**Product:** cable-driven ankle exoskeleton, right leg

**Who needs it and why**
- An integrator of gait laboratories is fitting out one treadmill room. Its customer studies how push-off assistance changes walking.
- The drive already stands in a cabinet beside the treadmill. We supply the worn end, footwear included.

**Performance**
- Plantarflexion torque: 60 N·m rated, 80 N·m peak, at up to 300°/s
- Ankle travel: at least 30° plantar and 20° dorsal
- The heel can rise 45° while the toes stay on the belt
- Worn mass with footwear: 1.0 kg at most

**Room, standing upright**
- No more than 140 mm behind the ankle axis
- No more than 85 mm to either side of the leg's midline
- Top no higher than 520 mm above the floor

**Fits to**
- Right foot, EU 44. Footwear must come off with hand tools, without opening any joint.
- Cabinet drive: 1.6 kW servo, 5 N·m continuous; 5:1 gearbox; drum radius 35 mm; torque limiter at 38 N·m ±5%; stroke stop on the drum
- Tether, used as delivered: 2 mm steel rope in a 5 mm sheath; sheath ferrule 8 mm across, 24 mm long; swaged rope stop 4.8 mm across, 6.5 mm long, with a 3 mm shank
- Cabinet electronics: 5 V, 50 mA at most. They need ankle angle, rope force and heel contact, through size 00 plugs with three, four and two pins.

**Duty and safety**
- Dry indoor room, daily walking sessions, load at every stride
- If the controller fails, the frame must hold until the torque limiter slips

**Volume and maker**
- 12 a year
- The maker is a small builder of medical and research devices. It has machining, plate cutting, printing, sewing and electronics assembly, and suppliers for castings, mouldings, sheet metal, springs, coatings and standard parts.

The designer's answer:

## What the rope has to do

The rope can only pull, so it pulls the heel up toward the calf, and the wearer lifts the foot. I attach it 110 mm behind the ankle axis and 33 mm below it. The lever is 110 mm standing upright and 96 mm at 20° dorsal.

- Rated rope force: 60 N·m / 0.096 m ≈ 620 N. Peak: 80 / 0.096 ≈ 830 N.
- The drive gives 5 N·m × 5 / 0.035 m = 714 N at the drum. That leaves 13% for friction in the gearbox and the sheath.
- Rope speed: 5.24 rad/s × 0.115 m = 0.6 m/s, or about 820 rpm at the motor.
- Fault: the limiter slips at up to 40 N·m, which is 1,140 N at the drum. I take the same at the foot, as friction in the sheath can't be counted on to lower it.

The sheath pushes the shank down as hard as the ankle pushes it up, so hardly any upright load reaches the leg. The shin strap sits 323 mm above the ankle and takes 60 / 0.323 ≈ 185 N. I take the highest torque at 20° of heel lift, where the toe axis is 130 mm ahead of the ankle. It takes 460 N rated and 615 N peak, and a strap under the heel takes about the same.

## Choices that set the layout

| Choice | Taken | Rejected, and why |
|---|---|---|
| Rope lever | 110 mm | 95 mm stays closer to the heel, but the lever falls to 82 mm at 20° dorsal and needs 60 / 0.082 = 732 N, more than the drive holds |
| Forefoot | Cross strut, hinged at each end | A stiff full-length plate lifts the toes with the heel |
| Frame plates | Carbon-epoxy | Aluminium of the same size adds about 1.15 g/cm³. On some 150 cm³ of shank struts and heel bracket that is 170 g, and the mass passes 1 kg |
| Rope's end | Eye turning on ball bearings | A fixed anchor bends the rope about 45° at its stop over the working range |
| Ankle bearing | Bronze bush, 5 × 10 mm | A ball bearing of that size carries about 170 N static; the worst bush sees an estimated 450 N |

## Shank: behind the calf, then forward to the shin

Each strut starts at the ankle, bows back to the rope line and returns forward to the strap. Its upright is 30 mm wide and 4 mm thick. Bending stress is highest in the curve below it, where the strut is 28 mm wide. At peak, the moment there is 415 N × 77 mm − 124 N × 116 mm ≈ 18 N·m. Over 520 mm³ that is 34 MPa, against about 600 MPa for the plate.

The struts close in toward the heel at 10° a side. The crossbar therefore spans about 82 mm; between parallel struts it would span 116 mm.

## Ankle: free to turn, stiff against twist

A 5 mm tongue on the foot side turns between two flanged bushes in a fork, with 0.3 mm of end play. The worst bush sees 450 / (5 × 3.85) = 23 MPa. The shaft is pressed into the tongue, so a magnet on its head turns with the foot and a sensor on the fork reads the angle.

The body below carries the foot strut between two staggered ears, with M5 screws 17 mm apart. At peak, with the foot flat, the toe end pushes up with 80 / 0.17 / 2 = 235 N a side, and each screw takes 235 N × 146 / 17 = 2,000 N. The ears are 8.6 mm thick with R2.3 roots, because this load returns at every stride and a break could throw the wearer. At 6.1 mm they would see an estimated 253 MPa at peak, past their fatigue limit of 208 MPa. The stress falls at least in step with the thickness, so 8.6 mm leaves 253 × 6.1 / 8.6 = 179 MPa, 14% under the limit.

## Heel bracket and forefoot

The bracket is a 12 mm thick U. If the whole moment reaches the rear screw hole, peak stress is 415 N × 94 mm / 175 mm³ ≈ 225 MPa. Its arms measure 16 mm across their rounded corners, so the eye's 17 mm bearings thread along them. Two half shells then make the section round under the bearings.

The sole strut is 132 × 21 × 5 mm. With the floor's push spread over a 104 mm tread, peak bending is 308 N × 34 mm / 87.5 mm³ ≈ 120 MPa.

## Keeping the rope in line

The sheath's bore leans back 5° and aims the rope at the front of a small pulley. The rope stays on the pulley at every ankle angle, with up to 7° of wrap. Under the fault load the pulley takes 2 × 1,140 × sin 3.5° = 139 N; its 684 bearing is good for 220 N static.

The block's 5.2 mm bore passes the 4.8 mm rope stop, so the tether goes on as delivered. The coupler has a 2.2 mm slit: the rope enters, and the stop's 3 mm shank cannot leave.

If the drum's stop failed, the rope could pull the ankle past its range. Two legs under the sheath block therefore meet the coupler at 35.5° plantar, just past the controller's limit, and keep it off the pulley. The rope runs free between them. Under the fault load each leg takes 570 N, and the coupler's end bears on the two with 1,140 N / 18 mm² ≈ 63 MPa.

## Pieces, at twelve a year

No piece repays a mould or die, so the pieces are cut, printed or etched from data.

| Pieces | Material | Process, and what it asks |
|---|---|---|
| Shank, foot and sole struts, heel bracket | Woven carbon-epoxy plate | Routed; flat outlines; the ankle ends of shank and foot struts faced to 3.8 mm |
| Ankle bodies, forks, toe lugs, eye housing, saddles, sheath block | Aluminium 7075-T6 | Milled, anodised against corrosion beside carbon; rounded inner corners |
| Calf crossbar | Aluminium 6061-T6 | Milled, anodised |
| Cable coupler | Aluminium 7075-T6 | Turned, then slit |
| Ankle shafts | 42CrMo4 | Turned, zinc plated |
| Bushes, pulley | Phosphor bronze | Turned |
| Encoder mount and cover, switch and socket holders | PA12 | Printed |
| Angle sensor board | FR4 | Etched and placed |
| Straps, shin pad, tread | Fabric, foam, rubber | Laser-cut strip |
| Shoe sole | EVA foam | Routed from above and below; no undercuts |

Bought: the lasted shoe upper, a 2 kN load cell with M6 studs, a roller microswitch, bearings, shoulder screws, sockets, magnet, cable clips, hook tape and fasteners.

## Leads past a moving ankle

The load cell and the angle sensor draw 14 mA each and the switch 1 mA. Their leads run in open clips along the lateral side. Those of the load cell and the switch cross the ankle in a 130 mm loop, where the clips are at most 100 mm apart. Each lead ends in its own socket on the strut, and different pin counts prevent a wrong connection.

## Building it, and changing the shoe

1. Cement the upper, sole strut, tread, heel strap and switch holder to the sole.
2. Thread the eye onto the bracket and slide the bracket in from behind.
3. Build each side on the bench, where a straight driver reaches every screw. Press the toe end up while tightening the ear screws, so that the holes' play is already taken up.
4. Lower both sides on, and fit four heel screws and four lug screws from below.
5. Add crossbar, load cell, tether, pulley, sensors and cuff.

A shoe change undoes those eight screws, and takes the switch's socket and lead out of their holder and clips. The heel strap's cemented tabs must also be peeled off the bracket. Each tab must instead end in a metal plate held by the heel screws; plate and seam have to be worked out for the fault load.

## Check against the brief

The model that follows still lacks the screwed strap ends that I ask for here; they hold up its release.

| Target | Verdict |
|---|---|
| 60 N·m rated | To be tested: holds if gearbox and sheath together lose under 13% |
| 80 N·m peak | To be tested: the servo must give about 6.7 N·m briefly, and the ears' 14% below their fatigue limit is an estimate |
| 300°/s | To be tested; 820 rpm is well below the 3,000 rpm implied by 1.6 kW at 5 N·m |
| 30° plantar, 20° dorsal | Met: 35° and 25° |
| 45° heel lift | To be tested: the hinges allow 55°, but the foam sole must bend with them |
| 1.0 kg | To be tested: 930 g is a rough estimate, and the set must be weighed |
| 140 mm behind | Met: 124 mm, at the eye |
| 85 mm sideways | Met: 75 mm at the encoder, 71 mm on the inner side |
| 520 mm high | Met: 465 mm |
| Shoe change | Not met: the hinges stay closed, but the tabs' cemented joints are opened and need new cement |
| 50 mA | Met: 29 mA |
| Hold until the limiter slips | To be tested: each eye bearing takes 570 N against 660 N static; ear roots an estimated 290 MPa against 500 MPa at yield |
| Daily sessions, load at every stride | Not shown: beyond the ears, fatigue of the forks, toe lugs and cemented joints has to be worked out. The rope should be renewed every 50 hours; its life must be tested to confirm that, and the buyer asked, since it is their tether |
| 12 a year | Met: no tooling |

Weak spots I accept:
- Nothing hinges in roll or yaw; only the struts and straps give.
- Each shoe size needs its own cemented set.

design.py (build123d, millimetres) builds the pieces and their assembly, and ends with product, the parts list, where each made piece names the folder of its shop programs. Its other words: bodies: what moves as one, the first standing still; joins: how the copies of a body hold; joints: a tree, each at 0 in the pose drawn; holds_by: the pair that keeps a setting, or hand, or load; couples: gears, screws, belts and cables; cables: drawn only; order: each copy with the way it comes from, and how far; show: about six seconds of the product at work; stands: false if it is held, hung or bolted down; along: threaded on before the wire is fixed; flexes: a piece that bends as the hinge; in_place: wound, tied or threaded where it sits; yearly: how many are made in a year; spec: the ratings, loads, sizes and flows of such a product; drives: what moves each axis. Part 1 of 2:

FILE: design.py
"""Cable-driven ankle exoskeleton for the right leg. The origin lies on the floor under the ankle; x runs to the toes."""

import functools
import math

from build123d import *


# Axes
ANKLE_Z = 111
TOE_X, TOE_Z = 170, 24
EYE_X = -110
SIDE_Y = 60  # the middle of each ankle joint, foot strut and toe lug
LATERAL, MEDIAL = SIDES = (-1, 1)
TAPER = 10  # each shank strut closes in toward the heel
PLANTAR, DORSAL, HEEL_LIFT = 35, 25, 55  # the ankle works from 30 plantar to 20 dorsal; the controller's limits lie 5 further

# Stock sizes
PLATE = 4  # carbon struts, sold within 0.2
SEAT_T, SEAT_GAP = 3.8, 3.84  # each strut's end is faced on both sides, to slip between its tabs or ears
WEBBING = 1
CLEAR = {2: 2.4, 2.5: 2.9, 3: 3.4, 4: 4.3, 5: 5.5}
PITCH = {2: 0.4, 2.5: 0.45, 3: 0.5, 4: 0.7, 5: 0.8, 6: 1}
CSK_D = 6.72  # ISO 10642 M3
WASHER_T = 0.5  # ISO 7089 M3
SCREW_HEADS = {("cap", 2): (3.8, 2, 1.5), ("cap", 2.5): (4.5, 2.5, 2), ("cap", 3): (5.5, 3, 2.5), ("cap", 4): (7, 4, 3), ("cap", 5): (8.5, 5, 4),
               ("button", 3): (5.7, 1.65, 2), ("countersunk", 3): (CSK_D, 0, 2)}  # across, high, key
LEAD_IN = 0.3
TIGHT, BEARING_TIGHT = 0.02, 0.01  # press fits
SLIP, PRINT_PLAY = 0.01, 0.3
RETAINER, GLUE, PLATE_GLUE = 0.02, 0.1, 0.3  # play of bonded seats: reamed, drilled or milled, and round a plate as sold

# Shank strut: u along it and v up, from between the screws of its tip. Corners are (u, v, radius).
TIP_SCREW_U, TIP_DEPTH = 4, 4.5
STRUT_BACK, STRUT_INNER, STRUT_FRONT = -115, -85, 35
STRUT_TOP, STRUT_HEAD = 325, 35
STRUT_OUTLINE = [
    (-7.5, -TIP_DEPTH, 2), (8, -TIP_DEPTH, 1), (8, 3.5, 4), (STRUT_INNER, 111, 260), (STRUT_INNER, STRUT_TOP - STRUT_HEAD, 75),
    (STRUT_FRONT, STRUT_TOP - STRUT_HEAD, 10), (STRUT_FRONT, STRUT_TOP, 10), (STRUT_BACK, STRUT_TOP, 118), (STRUT_BACK, 92, 250),
]
TIP_FACED = TIP_DEPTH + 1
SLOT_U, SLOT_V, SLOT_LENGTH, SLOT_WIDTH = (-11, 20), 307, 28, 4
BAR_U, BAR_V = -98, 187
BAR_SCREW_Z = (-20, 30)

# Ankle fork, about the ankle axis
FORK_R, FORK_HALF, FORK_GAP = 8, 5.7, 5.6
FORK_ROOF, FORK_SEAT = 7.5, 12
TIP_Z = FORK_SEAT + TIP_DEPTH
FORK_TOP = TIP_Z + TIP_DEPTH
# The ankle turns in four greased bronze bushes. The frame's twist puts 450 N on the worst of them at peak torque, which is 23 MPa
ANKLE_BORE, ANKLE_BUSH_D, ANKLE_BUSH_LENGTH = 5, 10, 3.05  # the length under the flange; the bush's end takes the side thrust
FLANGE_D, FLANGE_T = 12, 0.8
FORK_SEAT_D = ANKLE_BUSH_D + RETAINER  # the shaft lines the bushes up while their retaining compound sets

# Ankle body, about the ankle axis
BODY_HALF, BODY_BOTTOM, BODY_BACK, BODY_FRONT = 10.5, -27, -25, 29  # wider than the bracket, for thick ears, which bend at every stride
TONGUE, BLEND = 5, 4  # the tongue has 0.3 of end play between the bushes, and runs out into the body in a cove
BODY_STEP_X = 16
EAR_X, EAR_Z, EAR_TOP, EAR_R = 24, (-22, -5), 0, 4  # far enough forward for the cutter's round roots and 6 of carbon behind each screw
EAR_GAP, EAR_GAP_X, EAR_GAP_Z = 3.6, BODY_STEP_X - 1, sum(EAR_Z) / 2
EAR_WAYS = (-1, 1)  # the lower ear lies to the right of the foot strut, the upper one to its left; each is tapped for a screw from the other side
# Each ear screw clamps the strut with 6 kN, through a close hole. The rope only pulls, so the screws are tightened with the holes' play taken up that way,
# and nothing is left to shift. The ears' roots are round
EAR_SCREW, EAR_HOLE, EAR_ROOT = 5, 5.3, 2.3
BODY_OUTLINE = [(BODY_BACK, BODY_BOTTOM, 1), (BODY_FRONT, BODY_BOTTOM, EAR_R), (BODY_FRONT, EAR_TOP, EAR_R), (12, EAR_TOP, 4), (-1.3, 9.5, 7), (BODY_BACK, -22, 2)]
TONGUE_OUTLINE = [(-40, -26.5, 0), (7, -12, 20), (20, 16, 0), (-40, 16, 0)]
HEEL_SCREW_X, HEEL_HOLE = (-16, 12), 5.2  # close holes, which locate the body
HEEL_THREAD, HEEL_DRILL = 7.2, 8.5

# Ankle shaft and magnet
SHAFT_D = ANKLE_BORE - SLIP  # pressed into the body's tongue, so that the magnet turns with the foot
SHAFT_LENGTH, SHAFT_HEAD_D, SHAFT_HEAD = 13.4, 7.6, 1.4  # head and end washer stand 0.2 off the flanges
SHAFT_THREAD, SHAFT_DRILL = 6.5, 8  # for the end screw
MAGNET_D, MAGNET_T, MAGNET_SEAT = 6, 2.5, 0.5

# Foot strut, from its toe eye
STRUT_REAR = BODY_STEP_X + 2 - TOE_X  # clear of the ears' round roots
ROOT_FACED = BODY_FRONT + 1 - TOE_X
TOE_EYE_R = 9
FOOT_OUTLINE = [(0, 0, 0), (8, 2, 0), (-2, 17, 60), (-37, 87, 48), (STRUT_REAR, 87, 2), (STRUT_REAR, 63, 4),
                (-149, 55.5, 4), (-112, 55.5, 150), (-51, 64, 27), (-7, -4, 0)]
FOOT_WINDOWS = [[(-134, 78, 1.8), (-115, 64, 3), (-101, 78, 1.8)], [(-88, 69.5, 1.8), (-63, 71, 1.8), (-73, 80, 3)]]

# Toe: sole strut, lug, bush and pin
SOLE_STRUT_LENGTH, SOLE_STRUT_WIDTH, SOLE_STRUT_T = 132, 21, 5
# The sole strut is cemented into a recess across the shoe's sole, under a rubber tread. The shin's 250 N make 0.15 MPa in that bond
SOLE_STRUT_Z, TREAD_LENGTH, TREAD_T = 5, 104, 2
LUG_HALF, LUG_GAP, LUG_FLOOR, LUG_R = 5.8, 4.4, 4.6, 4  # the floor gives 1.5 d of thread to the lug screws, which are undone at each change of shoe
LUG_PIVOT = TOE_Z - SOLE_STRUT_Z - SOLE_STRUT_T
LUG_SCREW_X = 5.5
PIN_D, PIN_SHOULDER = 4, 8
BUSH_D, BUSH_LENGTH, BUSH_PLAY = 7, 4.2, 0.03

# Heel bracket: corners (x, y, radius) of its two edges on one side. The arms are widest at their screws, where they bear 170 MPa
# at rated torque and 225 at peak; the eye's bearings still pass over them
BRACKET_WIDTH, BRACKET_NECK, BRACKET_T, BRACKET_EDGE = 14, 12, 12, 3
BRACKET_END, BRACKET_KNEE = 17, -48
BRACKET_OUTER = [(BRACKET_END, SIDE_Y + BRACKET_WIDTH / 2, 0), (BRACKET_KNEE - 1, SIDE_Y + BRACKET_WIDTH / 2, 97), (EYE_X - BRACKET_NECK / 2, 48.5, 36)]
BRACKET_INNER = [(BRACKET_END, SIDE_Y - BRACKET_WIDTH / 2, 0), (BRACKET_KNEE + 1, SIDE_Y - BRACKET_WIDTH / 2, 83), (EYE_X + BRACKET_NECK / 2, 39.5, 24)]
BRACKET_TOP = ANKLE_Z + BODY_BOTTOM
EYE_Z = BRACKET_TOP - BRACKET_T / 2

# Cable eye, load cell and coupler
EYE_BEARING = (17, 23, 4)  # 6703ZZ
EYE_D, EYE_WIDTH = 28, 13
EYE_SHOULDER_D = 21.6
EYE_SEAT_D = EYE_BEARING[1] - BEARING_TIGHT
EYE_BOSS_D, EYE_BOSS_TOP = 12, 25
SADDLE_GAP = 3
CELL_D, CELL_HEIGHT, CELL_STUDS = 14, 8, (10, 15)
COUPLER_D, COUPLER_LENGTH, COUPLER_EDGE, COUPLER_CROWN = 13, 28, 0.5, 1.5
COUPLER_THREAD, COUPLER_SEAT, COUPLER_NECK, COUPLER_SLIT = 16.5, 22, 3.2, 2.2
# The rope ends in a swaged stop that is as strong as the rope, 2.3 kN, and bears under the coupler's shoulder with 105 MPa at peak pull. The rope is laid in
# through the slit; the stop's shank cannot pass there, and the load cell's stud shuts the stop in. The coupler swivels on it, to screw on and off
ROPE_D, STOP_D, STOP_HEAD, STOP_SHANK_D, STOP_SHANK = 2, 4.8, 6.5, 3, 8

# Calf crossbar, about the middle of its rear face: corners are (y, z, radius) on one side
BAR_T = 10
BAR_OUTLINE = [(0, -9, 25), (28, -25.5, 8), (43, -25.5, 0), (43, -15, 0), (11, -6, 9), (40, 24.5, 6), (43, 24.5, 0), (43, 36, 0), (29, 36, 4), (0, 7, 15)]
BAR_THREAD, BAR_DRILL = 9.5, 11
BLOCK_SCREW_Y = 13.5
BAR_Z = ANKLE_Z + TIP_Z + BAR_V

# Sheath block, about the point over the eye at the height of its screws
BLOCK_FRONT, BLOCK_BACK, BLOCK_HALF = 9.5, -11, 8
BLOCK_BOTTOM, BLOCK_TOP, BLOCK_BOSS_D, BLOCK_BOSS_TOP = -16, 18, 15.5, 23
WING_Y, WING_Z, WING_SEAT, WING_BORE = 20.5, 9, 5, 9.2
WING_BLEND, CHEEK_BLEND, BLOCK_EDGE, BOSS_EDGE, NOTCH = 3, 4, 1.5, 1, 2
CHIN, CHIN_ANGLE = 6.5, 30  # the bevel under the wings
CLAMP_X, CLAMP_Z, CLAMP_SEAT, CLAMP_BORE, SLIT = -7, (4.5, 14.5), 4.8, 4.9, 1.5
# The sheath leans back, and aims the rope at the front of the pulley. The free rope never leans as far, so it lies on the pulley at every angle of the ankle,
# with 0.3 to 7 degrees of wrap, and touches nothing fixed. With the pulley out, the rope's stop passes through the block
SHEATH_LEAN, ROPE_BORE, STOP_WAY, ROPE_ROOM = 5, 2.5, 5.2, 5.3
FERRULE_D, FERRULE_PLAY, FERRULE_DEPTH, FERRULE_LENGTH, FERRULE_EDGE = 8, 0.03, 20, 24, 0.6
FERRULE_DRILL, FERRULE_REAMED, FERRULE_MOUTH = FERRULE_D - 0.2, FERRULE_DEPTH - 0.5, FERRULE_D + 1.5
SHEATH_D, SHEATH_STUB = 5, 30  # the tether runs on to the cabinet
PULLEY_R, PULLEY_WIDTH, PULLEY_X, PULLEY_Z = 7.5, 5.4, -5.5, -12
PULLEY_BEARING = (4, 9, 4)  # 684ZZ: 110 N at peak pull, against 220 static
PULLEY_SEAT_D, PULLEY_SEAT, PULLEY_SHOULDER_D = PULLEY_BEARING[1] - BEARING_TIGHT, (PULLEY_WIDTH + PULLEY_BEARING[2]) / 2, 7.8
PULLEY_SLOT, PULLEY_ROOF = PULLEY_WIDTH + 0.6, PULLEY_Z + PULLEY_R + 0.5
PULLEY_PIN_SEAT, PULLEY_PIN_BORE = PIN_SHOULDER - PULLEY_SLOT / 2, 6.3  # the pin is a shoulder screw, as at the toe
BAR_X = EYE_X + BLOCK_FRONT
# Two legs under the block, one on each side of the rope, meet the coupler at 35.5 degrees plantar and end the pull. Corners are (x, z, radius)
LEG_BACK, LEG_FRONT, LEG_END = -4, 6.2, -105.5
LEG_OUTLINE = [(LEG_FRONT, -14, 0), (-7, -14, 0), (-10, -17.5, 0), (LEG_BACK, -23.5, 6), (LEG_BACK, LEG_END, 1), (LEG_FRONT, LEG_END, 1)]

# Encoder: x along the foot, y up, z outward from the fork
MOUNT_R, MOUNT_T, COVER_T = 9.5, 5.1, 4
BOARD_D, BOARD_T, BOARD_NOTCH = 16, 0.8, 2.8
BOARD_PADS, BOARD_PAD_D = [(x, 5.4) for x in (-1.6, 0, 1.6)], 0.6  # for the lead's cores
ENCODER_SCREWS = [(x, 6.5) for x in (-5.7, 5.7)]
COVER_SEAT, COVER_GAP = 2, 0.2  # the cover bears on the board's rim, not on the mount

# Foot switch, about the middle of its two screws, on the face of its holder
SWITCH_AT = (-60, -37, 15)
SWITCH_HOLES = 9.5  # as on Omron SS, which trips with its screws 14.5 +- 1 over the floor, and bears 1.2 more
SWITCH_T, ROLLER_D, ROLLER_X = 6.4, 4.8, 15
HOLDER_T, HOLDER_BACK, HOLDER_FRONT, HOLDER_TOP = 2.8, -11.5, 13, 4.5
STEM_WIDTH, STEM_TOP = 4.5, 12  # the lead is set on the stem with silicone
# The holder's foot is cemented into a recess in the tread. The foam below that level gives 1.3 under the heel, and the switch trips after 0.5;
# slots take up the switch's tolerance
FOOT_WIDTH, FOOT_REACH, FOOT_TOP, FOOT_T, SWITCH_SLOT = 12, 26, -6.5, 2.5, 2
NUT_FLATS, NUT_T, NUT_WALL = 4, 1.6, 2  # M2, in upright channels

# Sensor sockets: each lead ends in its own, and all three snap into a holder on the lateral strut
SOCKET_D, SOCKET_LENGTH, SOCKET_PITCH = 6.4, 26, 9.5  # size 00
CLASP_LENGTH, CLASP_WALL, CLASP_BARB, SOCKET_HEIGHT = 10, 1.2, 0.3, 5.5
LEAD_D, LEAD_WAY = 1.8, 2.2

# Heel strap: it lies taut round the sole, cemented into a groove. Each end is folded outward over the bracket as a flat tab, cemented on,
# and squeezed by the ankle body between its two screws. The bond alone bears a tab's pull
HEEL_STRAP_X, HEEL_STRAP_WIDTH, STRAP_SQUEEZE, STRAP_PLAY = -2, 20, 0.3, 0.4
STRAP_GROOVE, STRAP_CORNER_Y = 5, {LATERAL: 38.5, MEDIAL: 50.5}
STRAP_RECESS = WEBBING - STRAP_SQUEEZE

# Cuff. The shin strap pulls straight forward on the web between each strut's slots, and its tails close in front with hook tape.
# The wide calf strap, sewn inside it, spreads that pull over the shin, and closes above the calf to carry the frame
SHIN_STRAP_WIDTH, SHIN_X, SHIN_R = 25, 15, 53  # the centre and radius of the strap's two front bends
CALF_STRAP_WIDTH, CALF_X = 50, -5
HOOK_R, HOOK_ANGLE = SHIN_R + WEBBING, 64  # 60 of overlap
PAD_T, PAD_HEIGHT = 5, 60

# Shoe: plan outlines from the heel round by the lateral side, and side lines as (x, z)
SOLE_PLAN = [(-89, 13), (-82, -11), (-60, -30), (-20, -37), (30, -41), (65, -48), (100, -53), (150, -46), (188, -28), (207, -8),
             (212, 10), (207, 28), (188, 43), (150, 53), (100, 52), (65, 47), (30, 45), (-20, 52), (-60, 50), (-82, 34)]
LAST_PLAN = [(-79, 13), (-74, -6), (-56, -22), (-20, -29), (30, -35), (65, -42), (100, -47), (150, -40), (186, -23), (203, -5),
             (207, 10), (202, 26), (186, 39), (150, 48), (100, 47), (65, 41), (30, 39), (-20, 44), (-56, 42), (-74, 30)]
SOLE_BOTTOM = [(-95, 9), (-80, 5), (-45, 0), (140, 0), (183, 3.5), (202, 11), (220, 24)]
SOLE_TOP = [(-95, 42), (-20, 40.5), (75, 25.5), (160, 24.5), (220, 33)]
TREAD_BEND, FOOTBED_BEND = 60, 400  # the radii between their flats
# The sole's wall: each rib of facets is (shift along the wall, corners), and each corner (share of the height, share of the way in from the sole's plan to the last's).
# Every rib falls back above and below its widest corner, so that a ball mill reaches all facets from the top or from the tread
FACETS = 45
FACET_RIBS = [(-0.12, [(0, 0.55), (0.18, 0.3), (0.38, 0.25), (0.66, 0.7), (1, 0.8)]),
              (0, [(0, 0.6), (0.2, 0.15), (0.44, 0), (0.72, 0.62), (1, 0.8)]),
              (0.12, [(0, 0.55), (0.26, 0.5), (0.54, 0.38), (0.78, 0.45), (1, 0.9)]),
              (-0.1, [(0, 0.6), (0.16, 0.4), (0.36, -0.05), (0.64, 0.55), (1, 0.85)]),
              (0.08, [(0, 0.6), (0.28, 0.52), (0.54, 0.05), (0.76, 0.3), (1, 0.9)])]
BUMPERS = [([(190, 5, 0), (214.5, 5, 0), (214, 25, 4), (208, 35, 0), (190, 35, 0)], [(190, 26), (215, 12)]),
           ([(-74, 0, 0), (-88.5, 0, 0), (-89, 23, 3), (-74, 38, 0)], [(-74, 18), (-90, 6)])]  # at toe and heel: side outline, and (x, half width) of root and face
SOLE_SEATS = [(HEEL_STRAP_X, HEEL_STRAP_WIDTH + STRAP_PLAY, STRAP_GROOVE),
              (TOE_X, SOLE_STRUT_WIDTH + PLATE_GLUE, SOLE_STRUT_Z + SOLE_STRUT_T)]  # x, width and depth
SHOE_Y, COLLAR_Y = 10, 12
# The upper's rows go over from the last's plan to an oval round the ankle: z, heel, front, share of the last's width, half width of the oval
UPPER_ROWS = [(18, -78, 205, 0.98, 0), (32, -79, 209, 1.03, 0), (44, -80, 208, 1.03, 0), (56, -81, 184, 0.85, 4), (70, -81, 128, 0.55, 11),
              (86, -79, 99, 0.25, 18), (104, -74, 75, 0.05, 22.5), (122, -69, 53, 0, 22), (144, -63, 36, 0, 19)]
OVAL_FULL, OVAL_EGG = 0.4, 0.04  # 0.5 and 0 would be an ellipse
COLLAR = [(-85, 134), (-68, 131), (-55, 124), (-42, 109), (-24, 100), (0, 98), (20, 102), (37, 111), (54, 118), (75, 120)]
KNIT, OVERLAY, COLLAR_EDGE = 4, 1.8, 1.7
# The padded tongue is bent round the instep: z, front, half width, how far its edges lie back, thickness
TONGUE_ROWS = [(86, 86, 14, 44, 8), (92, 79, 17.5, 49, 10), (98, 72, 18.5, 45, 12), (104, 65, 18.5, 33, 14), (110, 58.5, 18, 21, 14.5), (116, 53.5, 17.5, 13, 15),
               (122, 50, 17, 9, 15), (128, 47.5, 15, 6, 14), (132.5, 45.5, 12, 4, 12), (135.5, 43, 8, 2, 8.5), (137, 40, 2.5, 0, 3)]
CAGE = [(7, 46), (19, 76), (36, 107), (52, 114), (125, 114), (116, 72), (101, 62), (92, 48), (84, 24), (84, 10), (52, 10), (49, 33), (44, 38), (30, 42)]
CAGE_SLOTS = [((39, 48), (49, 76), (67, 99)), ((62, 35), (74, 70), (91, 88))]
CAGE_SEAMS = [((16, 60), (41, 48), (54, 34)), ((44, 50), (56, 78), (76, 98)), ((68, 34), (80, 69), (96, 84))]
SEAM_WIDTH, SEAM_DEPTH = 0.8, 0.5
LACE_GAP = {LATERAL: -2, MEDIAL: 23}
EYELET_X, EYELET_EDGE, LACE_D = (52, 70, 88, 106), 5, 3
COUNTER = [(-95, 10, 0), (51, 10, 0), (48, 32.5, 0), (43.5, 37, 0), (30, 41, 0), (6, 45, 0), (-12, 79, 25), (-65, 93, 12), (-69, 51, 3), (-95, 51, 0)]


def outline(corners):
    """A face from corners (x, y, radius)."""
    with BuildSketch() as sketch:
        with BuildLine():
            FilletPolyline([c[:2] for c in corners], radius=[c[2] for c in corners], close=True)
        make_face()
    face = sketch.face()
    return face if face.normal_at().Z > 0 else -face


def both_sides(corners):
    """Corners on one side, from the middle line back to it, with their mirror images."""
    return corners + [(-a, b, r) for a, b, r in reversed(corners) if a]


def band(corners, width):
    """A face of even width along a line of corners (x, y, radius), with square ends."""
    points = [Vector(c[:2]) for c in corners]
    ways = [(b - a).normalized() for a, b in zip(points, points[1:])]
    edges = []
    for reach in (width / 2, -width / 2):
        edge = []
        for point, corner, before, after in zip(points, corners, ways[:1] + ways, ways + ways[-1:]):
            moved = point + Vector(0, 0, reach).cross(before + after) / (1 + before.dot(after))
            edge.append((moved.X, moved.Y, corner[2] and corner[2] - reach * math.copysign(1, before.cross(after).Z)))
        edges.append(edge)
    return outline(edges[0] + edges[1][::-1])


def facing(point, way):
    """A place at point with its z along way."""
    return Location(Plane(origin=point, z_dir=way))


def strut_axes(side):
    """The directions along a shank strut and outward from it."""
    cos, sin = math.cos(math.radians(TAPER)), math.sin(math.radians(TAPER))
    return Vector(cos, side * sin, 0), Vector(-sin, side * cos, 0)


def on_strut(side, u, v, out=0):
    """The point u along, v up and out from the middle of a shank strut."""
    along, outward = strut_axes(side)
    return Vector(0, side * SIDE_Y, ANKLE_Z + TIP_Z + v) + along * u + outward * out


def bar_seat(side, z):
    """Where a strut screw enters the crossbar, in the crossbar's frame."""
    return on_strut(side, BAR_U, BAR_V + z, -PLATE / 2) - Vector(BAR_X, 0, BAR_Z)


def tip_seat(side, way):
    """Where a tip screw enters its tab, in the fork's frame: way is -1 at the rear tab, 1 at the front one."""
    return on_strut(side, way * TIP_SCREW_U, 0, -way * SEAT_GAP / 2) - Vector(0, side * SIDE_Y, ANKLE_Z)


def hole(place, diameter, depth):
    """Sinks a flat-ended hole from place into the piece being built."""
    with Locations(place):
        Cylinder(diameter / 2, depth, align=(Align.CENTER, Align.CENTER, Align.MAX), mode=Mode.SUBTRACT)


def tapped_hole(place, size, thread, drilled):
    hole(place, size, thread)
    hole(place, size - PITCH[size], drilled)


def turned(profile):
    """A solid of revolution about z from points (r, z)."""
    with BuildPart() as part:
        with BuildSketch(Plane.XZ):
            Polygon(*profile, align=None)
        revolve(axis=Axis.Z)
    return part.part


# Carbon plates


def face_seat(zone):
    """Thins a zone of the plate being built, from both sides."""
    for way in (-1, 1):
        extrude(Pos(0, 0, way * SEAT_T / 2) * zone, PLATE, dir=(0, 0, way), mode=Mode.SUBTRACT)


def tip_zone():
    return outline([(-40, -30, 0), (40, -30, 0), (40, TIP_FACED, 0), (-40, TIP_FACED, 0)])


def root_zone():
    return outline([(STRUT_REAR - 30, 30, 0), (ROOT_FACED, 30, 0), (ROOT_FACED, 110, 0), (STRUT_REAR - 30, 110, 0)])


def make_shank_strut():
    with BuildPart() as strut:
        with BuildSketch():
            add(outline(STRUT_OUTLINE))
            with Locations([(u, SLOT_V) for u in SLOT_U]):
                SlotOverall(SLOT_LENGTH, SLOT_WIDTH, rotation=90, mode=Mode.SUBTRACT)
        extrude(amount=PLATE / 2, both=True)
        face_seat(tip_zone())
        with Locations([(BAR_U, BAR_V + z) for z in BAR_SCREW_Z]):
            Hole(CLEAR[5] / 2)
        with Locations((-TIP_SCREW_U, 0), (TIP_SCREW_U, 0)):
            Hole(CLEAR[4] / 2)
    return strut.part


def make_foot_strut():
    with BuildPart() as strut:
        with BuildSketch() as shape:
            add(outline(FOOT_OUTLINE))
            Circle(TOE_EYE_R)
            fillet([v for v in shape.vertices() if abs(Vector(v).length - TOE_EYE_R) < 0.01 and v.Y > 0], 12)
            for window in FOOT_WINDOWS:
                add(outline(window), mode=Mode.SUBTRACT)
        extrude(amount=PLATE / 2, both=True)
        face_seat(root_zone())
        Hole(BUSH_D / 2)
        with Locations([(EAR_X - TOE_X, ANKLE_Z + z - TOE_Z) for z in EAR_Z]):
            Hole(EAR_HOLE / 2)
    return strut.part


def bracket_plan():
    outer, inner = (edge + [(x, -y, r) for x, y, r in reversed(edge)] for edge in (BRACKET_OUTER, BRACKET_INNER))
    return outline(outer + inner[::-1])


def make_heel_bracket():
    with BuildPart() as bracket:
        extrude(bracket_plan(), BRACKET_T / 2, both=True)
        fillet([e for e in bracket.edges().filter_by(Plane.XY) if e.center().X < BRACKET_END - 1], BRACKET_EDGE)
        with Locations([(x, side * SIDE_Y) for x in HEEL_SCREW_X for side in SIDES]):
            Hole(HEEL_HOLE / 2)
    return bracket.part


def make_sole_strut():
    with BuildPart() as strut:
        with BuildSketch():
            RectangleRounded(SOLE_STRUT_WIDTH, SOLE_STRUT_LENGTH, 1)
        extrude(amount=SOLE_STRUT_T)
        with Locations([facing((x, side * SIDE_Y, 0), (0, 0, -1)) for x in (-LUG_SCREW_X, LUG_SCREW_X) for side in SIDES]):
            CounterSinkHole(CLEAR[3] / 2, CSK_D / 2, counter_sink_angle=90)
    return strut.part


def make_sole_tread():
    with BuildPart() as tread:
        Box(TREAD_LENGTH, SOLE_STRUT_WIDTH, TREAD_T, align=(Align.CENTER, Align.CENTER, Align.MIN))
    return tread.part


# Ankle joint


def body_profile():
    with BuildSketch() as profile:
        add(outline(BODY_OUTLINE))
        with Locations((EAR_GAP_X, EAR_GAP_Z)):
            SlotOverall(BODY_FRONT, EAR_GAP, align=(Align.MIN, Align.CENTER), mode=Mode.SUBTRACT)
        fillet([v for v in profile.vertices() if v.X > EAR_X and abs(v.Y - EAR_GAP_Z) < EAR_GAP], EAR_R)
    return profile.face()


def ear_relief(way):
    """The plan of what is cut away beside the ear that lies that way, to leave a seat for the foot strut."""
    front, seat, far = BODY_FRONT + 10, way * SEAT_GAP / 2, -way * (BODY_HALF + 10)
    return outline([(BODY_STEP_X, seat, EAR_ROOT), (front, seat, 0), (front, far, 0), (BODY_STEP_X, far, 0)])


def tongue_relief(side):
    """What is cut away on one side of the tongue."""
    with BuildPart() as relief:
        extrude(Plane.XZ.offset(-side * TONGUE / 2) * outline(TONGUE_OUTLINE), BODY_HALF, dir=(0, side, 0))
        fillet(relief.faces().sort_by(Axis((0, 0, 0), (0, side, 0)))[0].edges(), BLEND)
    return relief.part


def make_ankle_body():
    reliefs = [tongue_relief(side) for side in SIDES]
    with BuildPart() as body:
        extrude(Plane.XZ * body_profile(), BODY_HALF, both=True)
        add(reliefs, mode=Mode.SUBTRACT)
        for way, z in zip(EAR_WAYS, EAR_Z):
            extrude(Pos(0, 0, EAR_GAP_Z) * ear_relief(way), BODY_FRONT, dir=(0, 0, way), mode=Mode.SUBTRACT)
            hole(facing((EAR_X, way * BODY_HALF, z), (0, way, 0)), EAR_SCREW, BODY_HALF)
        with Locations(Plane.XZ):
            Hole((SHAFT_D - TIGHT) / 2)
        with Locations((HEEL_STRAP_X, 0, BODY_BOTTOM)):
            Box(HEEL_STRAP_WIDTH + STRAP_PLAY, 4 * BODY_HALF, 2 * STRAP_RECESS, mode=Mode.SUBTRACT)  # for the strap's tab
        for x in HEEL_SCREW_X:
            tapped_hole(facing((x, 0, BODY_BOTTOM), (0, 0, -1)), 5, HEEL_THREAD, HEEL_DRILL)
    return body.part


def tab_plan(side, way):
    """The quarter of the fork's top that stays as a tab: outside the strut at the rear, inside it in front."""
    along, outward = strut_axes(side)
    corner = outward * (-way * SEAT_GAP / 2)
    points = [corner + along * (way * u) + outward * (-way * n) for u, n in ((0, 0), (12, 0), (12, 8), (0, 8))]
    return outline([(p.X, p.Y, 0) for p in points])


def fork_profile():
    with BuildSketch() as profile:
        Circle(FORK_R)
        Rectangle(2 * FORK_R, FORK_TOP, align=(Align.CENTER, Align.MIN))
    return profile.face()


def make_lateral_fork(encoder=True):
    with BuildPart() as fork:
        extrude(Plane.XZ * fork_profile(), FORK_HALF, both=True)
        with BuildSketch(Plane.XY.offset(FORK_SEAT)):
            Rectangle(4 * FORK_R, 4 * FORK_R)
            add([tab_plan(LATERAL, way) for way in (-1, 1)], mode=Mode.SUBTRACT)
        extrude(amount=FORK_TOP, mode=Mode.SUBTRACT)
        with Locations((0, 0, FORK_ROOF)):
            Box(4 * FORK_R, FORK_GAP, 4 * FORK_R, align=(Align.CENTER, Align.CENTER, Align.MAX), mode=Mode.SUBTRACT)
        with Locations([facing((0, side * FORK_HALF, 0), (0, side, 0)) for side in SIDES]):
            CounterSinkHole(FORK_SEAT_D / 2, ANKLE_BUSH_D / 2 + LEAD_IN, FORK_HALF, 90)
        for way in (-1, 1):
            hole(facing(tip_seat(LATERAL, way), strut_axes(LATERAL)[1] * way), 4, FORK_HALF)
        for x, z in ENCODER_SCREWS if encoder else []:
            hole(facing((x, -FORK_HALF, z), (0, -1, 0)), 2, FORK_HALF)
    return fork.part


def make_medial_fork():
    with BuildPart() as fork:
        add(mirror(make_lateral_fork(encoder=False), Plane.XZ, mode=Mode.PRIVATE))
    return fork.part


def make_ankle_bush():
    with BuildPart() as bush:
        Cylinder(ANKLE_BUSH_D / 2, ANKLE_BUSH_LENGTH, align=(Align.CENTER, Align.CENTER, Align.MAX))
        Cylinder(FLANGE_D / 2, FLANGE_T, align=(Align.CENTER, Align.CENTER, Align.MIN))
        chamfer(bush.edges().group_by(Axis.Z)[0], LEAD_IN)
        Hole((ANKLE_BORE + BUSH_PLAY) / 2)
    return bush.part


def make_ankle_shaft():
    with BuildPart() as shaft:
        Cylinder(SHAFT_D / 2, SHAFT_LENGTH, align=(Align.CENTER, Align.CENTER, Align.MAX))
        Cylinder(SHAFT_HEAD_D / 2, SHAFT_HEAD, align=(Align.CENTER, Align.CENTER, Align.MIN))
        chamfer(shaft.edges().group_by(Axis.Z)[0], LEAD_IN)
        hole(Pos(0, 0, SHAFT_HEAD), MAGNET_D + GLUE, MAGNET_SEAT)
        tapped_hole(facing((0, 0, -SHAFT_LENGTH), (0, 0, -1)), 3, SHAFT_THREAD, SHAFT_DRILL)
    return shaft.part


# Toe joint


def lug_profile():
    half = SOLE_STRUT_WIDTH / 2
    with BuildSketch() as profile:
        with BuildLine():
            crown = CenterArc((0, LUG_PIVOT), LUG_R, 0, 180, mode=Mode.PRIVATE)
            flanks = [PointArcTangentLine((way * half, 1), crown, side) for way, side in ((-1, Side.LEFT), (1, Side.RIGHT))]
            ThreePointArc(flanks[0] @ 1, crown @ 0.5, flanks[1] @ 1)
            Polyline((-half, 1), (-half, 0), (half, 0), (half, 1))
        make_face()
    return profile.face()


def make_toe_lug():
    with BuildPart() as lug:
        extrude(Plane.XZ * lug_profile(), LUG_HALF, both=True)
        with Locations((0, 0, LUG_FLOOR)):
            Box(2 * SOLE_STRUT_WIDTH, LUG_GAP, 2 * LUG_PIVOT, align=(Align.CENTER, Align.CENTER, Align.MIN), mode=Mode.SUBTRACT)
        hole(facing((0, LUG_HALF, LUG_PIVOT), (0, 1, 0)), PIN_D + TIGHT, LUG_HALF)
        hole(facing((0, -LUG_HALF, LUG_PIVOT), (0, -1, 0)), 3, LUG_HALF)
        for x in (-LUG_SCREW_X, LUG_SCREW_X):
            hole(Pos(x, 0, LUG_FLOOR), 3, LUG_FLOOR)
    return lug.part


def make_toe_bush():
    with BuildPart() as bush:
        Cylinder((BUSH_D - GLUE) / 2, BUSH_LENGTH)
        chamfer(bush.edges().filter_by(GeomType.CIRCLE), LEAD_IN)
        Hole((PIN_D + BUSH_PLAY) / 2)
    return bush.part


# Cable eye


def eye_profile(top):
    """The ring with its neck, which rises to top."""
    with BuildSketch() as profile:
        Circle(EYE_D / 2)
        Rectangle(EYE_WIDTH, top, align=(Align.CENTER, Align.MIN))
        fillet([v for v in profile.vertices() if EYE_D / 4 < v.Y < EYE_D / 2], 2.1)
    return profile.face()


def make_eye_housing():
    with BuildPart() as housing:
        extrude(Plane.XZ * eye_profile(EYE_BOSS_TOP), EYE_WIDTH / 2, both=True)
        with BuildSketch(Plane.XY.offset(EYE_D / 2)):
            Rectangle(EYE_D, EYE_D)
            Circle(EYE_BOSS_D / 2, mode=Mode.SUBTRACT)
        extrude(amount=EYE_BOSS_TOP, mode=Mode.SUBTRACT)
        with Locations([facing((0, side * EYE_WIDTH / 2, 0), (0, side, 0)) for side in SIDES]):
            CounterSinkHole(EYE_SEAT_D / 2, EYE_BEARING[1] / 2 + LEAD_IN, EYE_BEARING[2], 90)
        with Locations(Plane.XZ):
            Hole(EYE_SHOULDER_D / 2)
        hole(Pos(0, 0, EYE_BOSS_TOP), 6, EYE_BOSS_TOP)
    return housing.part


def make_eye_saddle():
    with BuildPart() as saddle:
        with BuildSketch():
            Circle((EYE_BEARING[0] - GLUE) / 2)
            RectangleRounded(BRACKET_NECK + PLATE_GLUE, BRACKET_T + PLATE_GLUE, BRACKET_EDGE + PLATE_GLUE / 2, mode=Mode.SUBTRACT)
            split(bisect_by=Plane.XZ.offset(-SADDLE_GAP / 2), keep=Keep.BOTTOM)
        extrude(amount=EYE_WIDTH / 2, both=True)
    return saddle.part


def make_cable_coupler():
    with BuildPart() as coupler:
        Cylinder(COUPLER_D / 2, COUPLER_LENGTH, align=(Align.CENTER, Align.CENTER, Align.MIN))
        chamfer(coupler.edges().sort_by(Axis.Z)[0], COUPLER_EDGE)
        fillet(coupler.edges().sort_by(Axis.Z)[-1], COUPLER_CROWN)
        tapped_hole(facing((0, 0, 0), (0, 0, -1)), 6, COUPLER_THREAD, COUPLER_SEAT)
        with Locations((0, 0, COUPLER_LENGTH)):
            CounterSinkHole(COUPLER_NECK / 2, COUPLER_NECK / 2 + LEAD_IN, counter_sink_angle=90)
        Box(COUPLER_SLIT, COUPLER_D, COUPLER_LENGTH, align=(Align.CENTER, Align.MIN, Align.MIN), mode=Mode.SUBTRACT)
    return coupler.part


# Calf crossbar and sheath block


def make_calf_crossbar():
    with BuildPart() as bar:
        extrude(Plane.YZ * outline(both_sides(BAR_OUTLINE)), BAR_T)
        for side in SIDES:
            outward = strut_axes(side)[1]
            split(bisect_by=Plane(bar_seat(side, 0), z_dir=outward), keep=Keep.BOTTOM)
            for z in BAR_SCREW_Z:
                tapped_hole(facing(bar_seat(side, z), outward), 5, BAR_THREAD, BAR_DRILL)
            hole(facing((0, side * BLOCK_SCREW_Y, 0), (-1, 0, 0)), 5, BAR_T)
    return bar.part


def block_from_behind():
    wing = [(BLOCK_HALF, -WING_Z, 4), (WING_Y, -WING_Z, 2), (WING_Y, WING_Z, 2), (BLOCK_HALF, WING_Z, 4)]
    return Plane.YZ * outline(both_sides([(BLOCK_HALF, PULLEY_Z - PULLEY_R, 0), *wing, (BLOCK_HALF, BLOCK_BOSS_TOP, 0)]))


def block_from_aside():
    with BuildSketch() as profile:
        add(outline([(BLOCK_BACK, BLOCK_BOTTOM, 0), (BLOCK_FRONT, BLOCK_BOTTOM, 0), (BLOCK_FRONT, BLOCK_BOSS_TOP, 0), (BLOCK_BACK, BLOCK_BOSS_TOP, 0)]))
        with Locations((PULLEY_X, PULLEY_Z)):
            Circle(PULLEY_R)
        fillet([v for v in profile.vertices() if v.X < PULLEY_X + PULLEY_R and v.Y < 0 and min(abs(v.X - BLOCK_BACK), abs(v.Y - BLOCK_BOTTOM)) < 0.01], CHEEK_BLEND)
    return Plane.XZ * profile.face()


def block_back():
    """The plan of the clamp's two jaws, whose rear edges are rounded down to the pulley's roof."""
    return outline([(BLOCK_FRONT, BLOCK_HALF, 0), (BLOCK_BACK, BLOCK_HALF, BLOCK_EDGE), (BLOCK_BACK, -BLOCK_HALF, BLOCK_EDGE), (BLOCK_FRONT, -BLOCK_HALF, 0)])


def pulley_room():
    with BuildSketch() as room:
        with Locations((ROPE_ROOM - BLOCK_TOP, 0)):
            SlotOverall(2 * BLOCK_TOP, PULLEY_SLOT)
    return Pos(0, 0, PULLEY_ROOF) * room.face()


def rope_on_pulley():
    """The place where the rope from the sheath meets the pulley, with its z up the sheath."""
    return Pos(PULLEY_X, 0, PULLEY_Z) * Rot(0, -SHEATH_LEAN, 0) * Pos(PULLEY_R, 0, 0)


def sheath_mouth():
    """The place where the sheath's axis leaves the boss."""
    return rope_on_pulley() * Pos(0, 0, (BLOCK_BOSS_TOP - rope_on_pulley().position.Z) / math.cos(math.radians(SHEATH_LEAN)))


def block_boss():
    return Pos(sheath_mouth().position.X, 0) * Face(Wire.make_circle(BLOCK_BOSS_D / 2))


def make_sheath_block():
    plan = [(WING_Y, BLOCK_FRONT, 0), (WING_Y, 0, BLOCK_EDGE), (BLOCK_HALF, 0, WING_BLEND), (BLOCK_HALF, PULLEY_X - PULLEY_R - 1, 0)]
    with BuildPart() as block:
        extrude(outline([(x, y, r) for y, x, r in both_sides(plan)]), BLOCK_BOSS_TOP, both=True)
        for view in (block_from_behind(), block_from_aside()):
            extrude(view, 2 * WING_Y, both=True, mode=Mode.INTERSECT)
        split(bisect_by=Plane(Pos(BLOCK_FRONT, 0, BLOCK_BOTTOM + CHIN) * Rot(0, 90 + CHIN_ANGLE, 0)), keep=Keep.BOTTOM)
        for side in SIDES:
            extrude(Plane.XZ.offset(-side * PULLEY_SLOT / 2) * outline(LEG_OUTLINE), BLOCK_HALF - PULLEY_SLOT / 2, dir=(0, side, 0))
        with BuildSketch(Plane.XY.offset(PULLEY_ROOF)):
            with Locations((BLOCK_BACK, 0)):
                Rectangle(2 * BLOCK_EDGE, 2 * WING_Y)
            add(block_back(), mode=Mode.SUBTRACT)
        extrude(amount=2 * BLOCK_TOP, mode=Mode.SUBTRACT)
        with BuildSketch(Plane.XY.offset(BLOCK_TOP)):
            Rectangle(2 * WING_Y, 2 * WING_Y)
            add(block_boss(), mode=Mode.SUBTRACT)
        extrude(amount=BLOCK_TOP, mode=Mode.SUBTRACT)
        fillet(block.edges().sort_by(Axis.Z)[-1], BOSS_EDGE)
        extrude(pulley_room(), BLOCK_TOP, dir=(0, 0, -1), mode=Mode.SUBTRACT)
        with Locations(sheath_mouth()):
            CounterBoreHole(STOP_WAY / 2, FERRULE_DRILL / 2, FERRULE_DEPTH, BLOCK_BOSS_TOP - PULLEY_ROOF + 1)
            CounterSinkHole((FERRULE_D + FERRULE_PLAY) / 2, FERRULE_MOUTH / 2, FERRULE_REAMED, 90)
            Cone(FERRULE_MOUTH / 2, FERRULE_MOUTH / 2 + 1, 1, align=(Align.CENTER, Align.CENTER, Align.MIN), mode=Mode.SUBTRACT)
        Box(2 * BLOCK_TOP, SLIT, 4 * BLOCK_TOP, align=(Align.MAX, Align.CENTER, Align.CENTER), mode=Mode.SUBTRACT)
        extrude(outline([(BLOCK_BACK, NOTCH, 0), (BLOCK_BACK + NOTCH, 0, 0), (BLOCK_BACK, -NOTCH, 0)]), BLOCK_TOP, both=True, mode=Mode.SUBTRACT)
        for side in SIDES:
            hole(facing((WING_SEAT, side * BLOCK_SCREW_Y, 0), (1, 0, 0)), WING_BORE, WING_SEAT + WING_BLEND)
            hole(facing((BLOCK_FRONT, side * BLOCK_SCREW_Y, 0), (1, 0, 0)), CLEAR[5], BLOCK_FRONT)
        with Locations([facing((CLAMP_X, -BLOCK_HALF, z), (0, -1, 0)) for z in CLAMP_Z]):
            CounterBoreHole(CLEAR[2.5] / 2, CLAMP_BORE / 2, BLOCK_HALF - CLAMP_SEAT, BLOCK_HALF)
            Hole(2.5 / 2)
        with Locations(facing((PULLEY_X, -BLOCK_HALF, PULLEY_Z), (0, -1, 0))):
            CounterBoreHole((PIN_D + TIGHT) / 2, PULLEY_PIN_BORE / 2, BLOCK_HALF - PULLEY_PIN_SEAT, BLOCK_HALF)
            Hole(3 / 2)
    return block.part


def make_rope_pulley():
    with BuildPart() as pulley:
        Cylinder(PULLEY_R, PULLEY_WIDTH)
        chamfer(pulley.edges().filter_by(GeomType.CIRCLE), LEAD_IN)
        Torus(PULLEY_R, ROPE_D / 2, mode=Mode.SUBTRACT)
        with Locations((0, 0, PULLEY_WIDTH / 2)):
            CounterSinkHole(PULLEY_SEAT_D / 2, PULLEY_SEAT_D / 2 + LEAD_IN, PULLEY_SEAT, 90)
        Hole(PULLEY_SHOULDER_D / 2)
    return pulley.part


def make_socket_holder():
    """Three clasps on a plate: x along the sockets, z away from the strut."""
    r, mouth = SOCKET_D / 2 + CLASP_WALL, SOCKET_D - 2 * CLASP_BARB
    with BuildPart() as holder:
        with BuildSketch(Plane.YZ):
            Rectangle(2 * (SOCKET_PITCH + r), CLASP_WALL, align=(Align.CENTER, Align.MIN))
            with Locations([(lane * SOCKET_PITCH, SOCKET_HEIGHT) for lane in (-1, 0, 1)]):
                Trapezoid(2 * r, SOCKET_HEIGHT, 70, rotation=180, align=(Align.CENTER, Align.MIN))
                Circle(r)
                Circle(SOCKET_D / 2, mode=Mode.SUBTRACT)
                Rectangle(mouth, r, align=(Align.CENTER, Align.MIN), mode=Mode.SUBTRACT)
                with Locations((0, r / 2 + 0.3)):
                    Rectangle(2 * r, r, align=(Align.CENTER, Align.MIN), mode=Mode.SUBTRACT)
        extrude(amount=CLASP_LENGTH / 2, both=True)
    return holder.part


# Sensors' mounts and board


def make_encoder_mount():
    with BuildPart() as mount:
        with BuildSketch():
            Circle(MOUNT_R)
            add(outline([(-MOUNT_R, 0, 0), (MOUNT_R, 0, 0), (MOUNT_R, FORK_SEAT, 2), (-1, FORK_SEAT, 1), (-1, FORK_TOP, 2), (-MOUNT_R, FORK_TOP, 2)]))
        extrude(amount=MOUNT_T)
        with Locations(facing((0, 0, 0), (0, 0, -1))):
            CounterBoreHole(SHAFT_HEAD_D / 2 + 0.5, (FLANGE_D + PRINT_PLAY) / 2, FLANGE_T + 0.4)  # the bush's flange is its pilot
        with Locations((FORK_R, 0)):
            Box(MOUNT_R, 2 * FORK_TOP, 2 * (BODY_HALF - FORK_HALF + 0.7), align=(Align.MIN, Align.CENTER, Align.CENTER), mode=Mode.SUBTRACT)  # passes the ankle body's shoulder
        with Locations(ENCODER_SCREWS):
            Hole(CLEAR[2] / 2)
        with Locations((-TIP_SCREW_U - 1.2, TIP_Z)):
            Hole(2.1)  # clears the tip screw's end
        with Locations((0, BOARD_PADS[0][1] - 1, MOUNT_T)):
            Box(5.6, 4.6, 2.6, mode=Mode.SUBTRACT)  # room for solder joints
    return mount.part


def make_encoder_board():
    with BuildPart() as board:
        with BuildSketch():
            Circle(BOARD_D / 2)
            with Locations(ENCODER_SCREWS):
                Circle(BOARD_NOTCH / 2, mode=Mode.SUBTRACT)
            with Locations(BOARD_PADS):
                Circle(BOARD_PAD_D / 2, mode=Mode.SUBTRACT)
        extrude(amount=BOARD_T)
    return board.part


def make_encoder_cover():
    r = MOUNT_R
    with BuildPart() as cover:
        extrude(outline([(3 - r, -r, 1), (r - 3, -r, 1), (r, 3 - r, 1), (r, r + 3, 1.5), (4, r + 3, 1), (4, r + 1, 0), (-r, r + 1, 1.5), (-r, 3 - r, 1)]), COVER_T)
        chamfer(cover.edges().group_by(Axis.Z)[-1], 0.4)
        hole(facing((0, 0, 0), (0, 0, -1)), BOARD_D + PRINT_PLAY, BOARD_T - COVER_GAP)
        with BuildSketch():
            Circle(BOARD_D / 2 - 0.8)
            with Locations(ENCODER_SCREWS):
                Circle(3, mode=Mode.SUBTRACT)
            Rectangle(5, BOARD_D / 2, align=(Align.CENTER, Align.MIN))
            Rectangle(LEAD_WAY, 2 * r, align=(Align.CENTER, Align.MIN))  # the lead is set in here with silicone
        extrude(amount=COVER_T - 1, mode=Mode.SUBTRACT)
        with Locations([(x, y, COVER_T) for x, y in ENCODER_SCREWS]):
            CounterBoreHole(CLEAR[2] / 2, 2.1, COVER_T - COVER_SEAT)
    return cover.part


def holder_foot(play=0):
    """The plan of the switch holder's foot, or of its recess in the tread."""
    with BuildSketch() as foot:
        SlotOverall(2 * FOOT_REACH - play, FOOT_WIDTH - play, rotation=90)
    return foot.face()


def make_switch_holder():
    bottom, foot, stem = FOOT_TOP - FOOT_T, (FOOT_WIDTH - PRINT_PLAY) / 2, STEM_WIDTH / 2
    plate = [(HOLDER_BACK, HOLDER_TOP, 2), (HOLDER_BACK, FOOT_TOP, 2), (-foot, bottom, 0), (foot, bottom, 0), (HOLDER_FRONT, FOOT_TOP, 2), (HOLDER_FRONT, HOLDER_TOP, 2),
             (stem, HOLDER_TOP, 1), (stem, STEM_TOP, 1.5), (-stem, STEM_TOP, 1.5), (-stem, HOLDER_TOP, 1)]  # its rear corner clears the floor at heel strike
    screws = [(way * SWITCH_HOLES / 2, 0) for way in (-1, 1)]
    with BuildPart() as holder:
        extrude(Pos(0, 0, FOOT_TOP) * holder_foot(PRINT_PLAY), FOOT_T, dir=(0, 0, -1))
        split(bisect_by=Plane.XZ, keep=Keep.BOTTOM)
        extrude(Plane.XZ * outline(plate), HOLDER_T, dir=(0, 1, 0))
        with BuildSketch(Plane.XZ):
            with Locations(screws):
                SlotCenterToCenter(SWITCH_SLOT, CLEAR[2], rotation=90)
        extrude(amount=-NUT_WALL, mode=Mode.SUBTRACT)
        with BuildSketch(Plane.XZ.offset(-NUT_WALL)):
            with Locations(screws):
                Rectangle(NUT_FLATS + PRINT_PLAY, 2 * HOLDER_TOP - 1)
        extrude(amount=-HOLDER_T, mode=Mode.SUBTRACT)
    return holder.part


# Straps


def heel_strap_end(side):
    """Corners (y, z, radius) from under the sole, up over the bracket's inner edge, to the end of the tab."""
    low, radius = Vector(STRAP_CORNER_Y[side], STRAP_GROOVE - WEBBING / 2), BRACKET_EDGE + WEBBING / 2
    edge = Vector(SIDE_Y - BRACKET_WIDTH / 2 + BRACKET_EDGE, BRACKET_TOP - BRACKET_EDGE)
    slope = math.atan2(edge.Y - low.Y, edge.X - low.X) + math.asin(radius / (edge - low).length)
    corners = [(low.X, low.Y, 2), (edge.X - radius * math.tan(slope / 2), edge.Y + radius, radius), (SIDE_Y + BRACKET_WIDTH / 2, edge.Y + radius, 0)]
    return [(side * y, z, r) for y, z, r in corners]


def heel_strap_line():
    return heel_strap_end(LATERAL)[::-1] + heel_strap_end(MEDIAL)


def make_heel_strap():
    with BuildPart() as strap:
        extrude(Plane.YZ * band(heel_strap_line(), WEBBING), HEEL_STRAP_WIDTH / 2, both=True)
    return strap.part

def weave():
    """Corners (x, y, radius) of the shin strap on the lateral strut: out through the rear slot, and in again through the front one."""
    lie, r = (PLATE + WEBBING) / 2, 1.5 * WEBBING
    rear, front = SLOT_U[0] + SLOT_WIDTH / 2 - 1, SLOT_U[1] - SLOT_WIDTH / 2 + 1
    return [(*tuple(on_strut(LATERAL, u, 0, out))[:2], r) for u, out in ((rear, -lie), (rear, lie), (front, lie), (front, -lie))]


def shin_bend():
    """The centre of the shin strap's lateral front bend, and the direction from it in which the tail meets the hook tape."""
    centre = Vector(SHIN_X, weave()[0][1] + SHIN_R)
    reach = Vector(weave()[-1][:2]) - centre
    return centre, math.degrees(math.atan2(reach.Y, reach.X) + math.acos((HOOK_R + WEBBING) / reach.length))


def calf_bend():
    """The centre of the calf strap's lateral rear bend, where its ends overlap, and the direction from it in which the hook tape starts."""
    return Vector(CALF_X, weave()[0][1] + 2 * WEBBING + HOOK_R), 180


def last_bend(centre, radius, start, turn):
    """The corner of a bend about centre, and the strap's end just after it."""
    middle, end = (Vector(1, 0).rotate(Axis.Z, start + share * turn) for share in (0.5, 1))
    corner = centre + middle * (radius / math.cos(math.radians(turn / 2)))
    tip = centre + end * radius + Vector(0, 0, math.copysign(WEBBING, turn)).cross(end)
    return [(corner.X, corner.Y, radius), (tip.X, tip.Y, 0)]


def round_the_shin(inset):
    """The two front corners of a layer that lies so far inside the shin strap's middle."""
    return [(SHIN_X + SHIN_R - inset, -side * (weave()[0][1] + inset), SHIN_R - inset) for side in SIDES]


def shin_strap_line():
    centre, start = shin_bend()
    end = weave() + last_bend(centre, HOOK_R + WEBBING, start, HOOK_ANGLE)
    return end[::-1] + round_the_shin(0) + [(x, -y, r) for x, y, r in end]


def make_shin_strap():
    with BuildPart() as strap:
        extrude(band(shin_strap_line(), WEBBING), SHIN_STRAP_WIDTH / 2, both=True)
    return strap.part


def calf_strap_line():
    centre, start = calf_bend()
    front, inner = round_the_shin(WEBBING), HOOK_R - WEBBING
    outer_end = last_bend(centre, HOOK_R + WEBBING, start + 90, -90)
    return outer_end[::-1] + front + [(CALF_X - inner, front[1][1], inner - 3)] + last_bend(centre, inner, start, HOOK_ANGLE)


def make_calf_strap():
    with BuildPart() as strap:
        extrude(band(calf_strap_line(), WEBBING), CALF_STRAP_WIDTH / 2, both=True)
    return strap.part


def shin_pad_line():
    lateral, medial = round_the_shin(1.5 * WEBBING + PAD_T / 2)
    return [(CALF_X, lateral[1], 0), lateral, medial, (CALF_X, medial[1], 0)]


def make_shin_pad():
    with BuildPart() as pad:
        extrude(band(shin_pad_line(), PAD_T), PAD_HEIGHT / 2, both=True)
    return pad.part


def make_hook_tape():
    with BuildPart() as tape:
        with BuildSketch(Plane.XZ):
            with Locations((HOOK_R, 0)):
                Rectangle(WEBBING, SHIN_STRAP_WIDTH)
        revolve(axis=Axis.Z, revolution_arc=HOOK_ANGLE)
    return tape.part


# Shoe: a bought upper on a routed sole


def height(line, x):
    (x0, z0), (x1, z1) = next(pair for pair in zip(line, line[1:]) if x <= pair[1][0])
    return z0 + (z1 - z0) * (x - x0) / (x1 - x0)


def side_line(line):
    with BuildLine() as curve:
        if line is COLLAR:
            Spline(line)
        else:
            FilletPolyline(line, radius=TREAD_BEND if line is SOLE_BOTTOM else FOOTBED_BEND)
    return curve.wire()


def beyond(line, z):
    """All that lies between a side line and the height z, across the shoe."""
    curve = side_line(line)
    with BuildPart() as room:
        with BuildSketch(Plane.XZ):
            with BuildLine():
                add(curve)
                Polyline(line[-1], (line[-1][0], z), (line[0][0], z), line[0])
            make_face()
        extrude(amount=2 * SIDE_Y, both=True)
    return room.part


def loop(points):
    """A smooth closed wire, evenly paced through points."""
    return Wire([Edge.make_spline(points, periodic=True, parameters=list(range(len(points) + 1)))])


@functools.cache
def last(grown):
    """The upper's outer form, grown by so many millimetres."""
    back, front, half = LAST_PLAN[0][0], max(x for x, _ in LAST_PLAN), 40
    rings = []
    for z, x0, x1, share, oval in UPPER_ROWS:
        points = []
        for k, (x, y) in enumerate(LAST_PLAN):
            along, side = (x - back) / (front - back), LATERAL if k < len(LAST_PLAN) / 2 else MEDIAL
            bulge = side * (4 * along * (1 - along)) ** OVAL_FULL * (1 + OVAL_EGG * (2 * along - 1))
            middle = COLLAR_Y + (SHOE_Y - COLLAR_Y) * share
            points.append((x0 - grown + along * (x1 - x0 + 2 * grown), middle + (y - SHOE_Y) * share + bulge * (oval + grown), z + 0.7 * grown))
        rings.append(loop(points))
    return Solid.make_loft(rings)


def sole_wall():
    """The facets' corners, rib by rib round the sole; each rib runs on upright past the tread and the top."""
    wide, narrow = (Edge.make_spline([Vector(p) for p in plan], periodic=True) for plan in (SOLE_PLAN, LAST_PLAN))
    ribs = []
    for k in range(FACETS):
        shift, corners = FACET_RIBS[k % len(FACET_RIBS)]
        outer = wide @ ((k + shift) / FACETS)
        inward, rib = narrow.closest_points(outer)[0] - outer, []
        for level, share in corners:
            point = outer + inward * share
            low, high = height(SOLE_BOTTOM, point.X), height(SOLE_TOP, point.X)
            rib.append(Vector(point.X, point.Y, low - 1 + level * (high - low + 2)))
        ribs.append([Vector(rib[0].X, rib[0].Y, -10), *rib, Vector(rib[-1].X, rib[-1].Y, 60)])
    return ribs


def make_shoe_sole():
    ribs, facets = sole_wall(), []
    for k, (a, b) in enumerate(zip(ribs, ribs[1:] + ribs[:1])):
        for row in range(len(a) - 1):
            a0, a1, b0, b1 = a[row], a[row + 1], b[row], b[row + 1]
            facets += [(a0, b0, b1), (a0, b1, a1)] if (k + row) % 2 else [(a0, b0, a1), (b0, b1, a1)]
    ends = [[rib[0] for rib in reversed(ribs)], [rib[-1] for rib in ribs]]
    with BuildPart() as sole:
        add(Solid(Shell([Face(Wire.make_polygon(corners)) for corners in facets + ends])))
        for corners, widths in BUMPERS:
            plan = outline([(x, SHOE_Y + half, 0) for x, half in widths] + [(x, SHOE_Y - half, 0) for x, half in reversed(widths)])
            add(Solid.extrude(plan, (0, 0, 60)) & Solid.extrude(Plane.XZ.offset(SIDE_Y) * outline(corners), (0, 2 * SIDE_Y, 0)))
        add([beyond(SOLE_BOTTOM, -50), beyond(SOLE_TOP, 80)], mode=Mode.SUBTRACT)
        for x, width, depth in SOLE_SEATS:
            with Locations((x, 0, 0)):
                Box(width, 2 * SIDE_Y, 2 * depth, mode=Mode.SUBTRACT)
        extrude(Pos(SWITCH_AT[:2]) * holder_foot(), SWITCH_AT[2] + FOOT_TOP, dir=(0, 0, 1), mode=Mode.SUBTRACT)
    return sole.part


def make_shoe_upper():
    with BuildPart() as upper:
        add(last(0))
        add([beyond(SOLE_TOP, 0), beyond(COLLAR, 160)], mode=Mode.SUBTRACT)
        add(last(-KNIT), mode=Mode.SUBTRACT)
        fillet(upper.faces().sort_by(Axis.Z)[-1].edges(), COLLAR_EDGE)
    return upper.part


def make_shoe_tongue():
    ways = [Vector(1, 0).rotate(Axis.Z, angle) for angle in range(0, 360, 20)]
    rings = [loop([(front - thick / 2 * (1 - way.X) - back * way.Y ** 2, COLLAR_Y + half * way.Y, z) for way in ways]) for z, front, half, back, thick in TONGUE_ROWS]
    with BuildPart() as tongue:
        add(Solid.make_loft(rings))
    return tongue.part


def make_shoe_counter():
    with BuildPart() as counter:
        extrude(Plane.XZ * outline(COUNTER), 2 * SIDE_Y, both=True)
        add(beyond(SOLE_TOP, 0), mode=Mode.SUBTRACT)
        add(last(OVERLAY), mode=Mode.INTERSECT)
        add(last(0), mode=Mode.SUBTRACT)
    return counter.part


def make_shoe_cage(side):
    with BuildPart() as seams:
        with BuildSketch(Plane.XZ.offset(-LACE_GAP[side])):
            add([band([(*low, 0), (*bend, 30), (*high, 0)], SEAM_WIDTH) for low, bend, high in CAGE_SEAMS])
        extrude(amount=-side * SIDE_Y)
        add(last(OVERLAY - SEAM_DEPTH), mode=Mode.SUBTRACT)
    with BuildPart() as cage:
        with BuildSketch(Plane.XZ.offset(-LACE_GAP[side])):
            add(outline([(x, z, 0) for x, z in CAGE]))
            for low, bend, high in CAGE_SLOTS:
                add(band([(*low, 0), (*bend, 40), (*high, 0)], 3.5), mode=Mode.SUBTRACT)
        extrude(amount=-side * SIDE_Y)
        add([beyond(SOLE_TOP, 0), seams.part], mode=Mode.SUBTRACT)
        add(last(OVERLAY), mode=Mode.INTERSECT)
        add(last(0), mode=Mode.SUBTRACT)
    return cage.part


def make_shoe_lace():
    def on_top(x, y, above):
        point, normal = max(last(0).find_intersection_points(Axis((x, y, 0), (0, 0, 1))), key=lambda hit: hit[0].Z)
        return point + normal * above

    eyelets = {side: [on_top(x, LACE_GAP[side] + EYELET_EDGE * side, OVERLAY + 1.8) for x in EYELET_X] for side in SIDES}
    with BuildPart() as lace:
        with Locations(eyelets[LATERAL] + eyelets[MEDIAL]):
            Sphere(0.7 * LACE_D)
        for side, above in ((LATERAL, 3), (MEDIAL, 4.8)):
            for start, end in zip(eyelets[side], eyelets[-side][1:]):
                middle = (start + end) / 2
                with BuildLine() as strand:
                    ThreePointArc(start, on_top(middle.X, middle.Y, above), end)
                with BuildSketch(Plane(start, z_dir=strand.line % 0)):
                    Circle(LACE_D / 2)
                sweep()
    return lace.part


# Standard parts and bought units


def make_screw(size, length, head="cap"):
    wide, high, key = SCREW_HEADS[head, size]
    r, big = size / 2, wide / 2
    crown = {"cap": [(r, 0), (big, 0), (big, 0.9 * high), (0.9 * big, high)], "button": [(r, 0), (big, 0), (big, 0.3), (0.75 * big, 0.7 * high), (r, high)],
             "countersunk": [(r, r - big), (big, 0)]}[head]
    with BuildPart() as screw:
        add(turned([(0, -length), (0.8 * r, -length), (r, 0.2 * r - length), *crown, (0, high)]))
        with BuildSketch(Plane.XY.offset(high)):
            RegularPolygon(key / 2, 6, major_radius=False)
        extrude(amount=-0.5 * size, mode=Mode.SUBTRACT)
    return screw.part
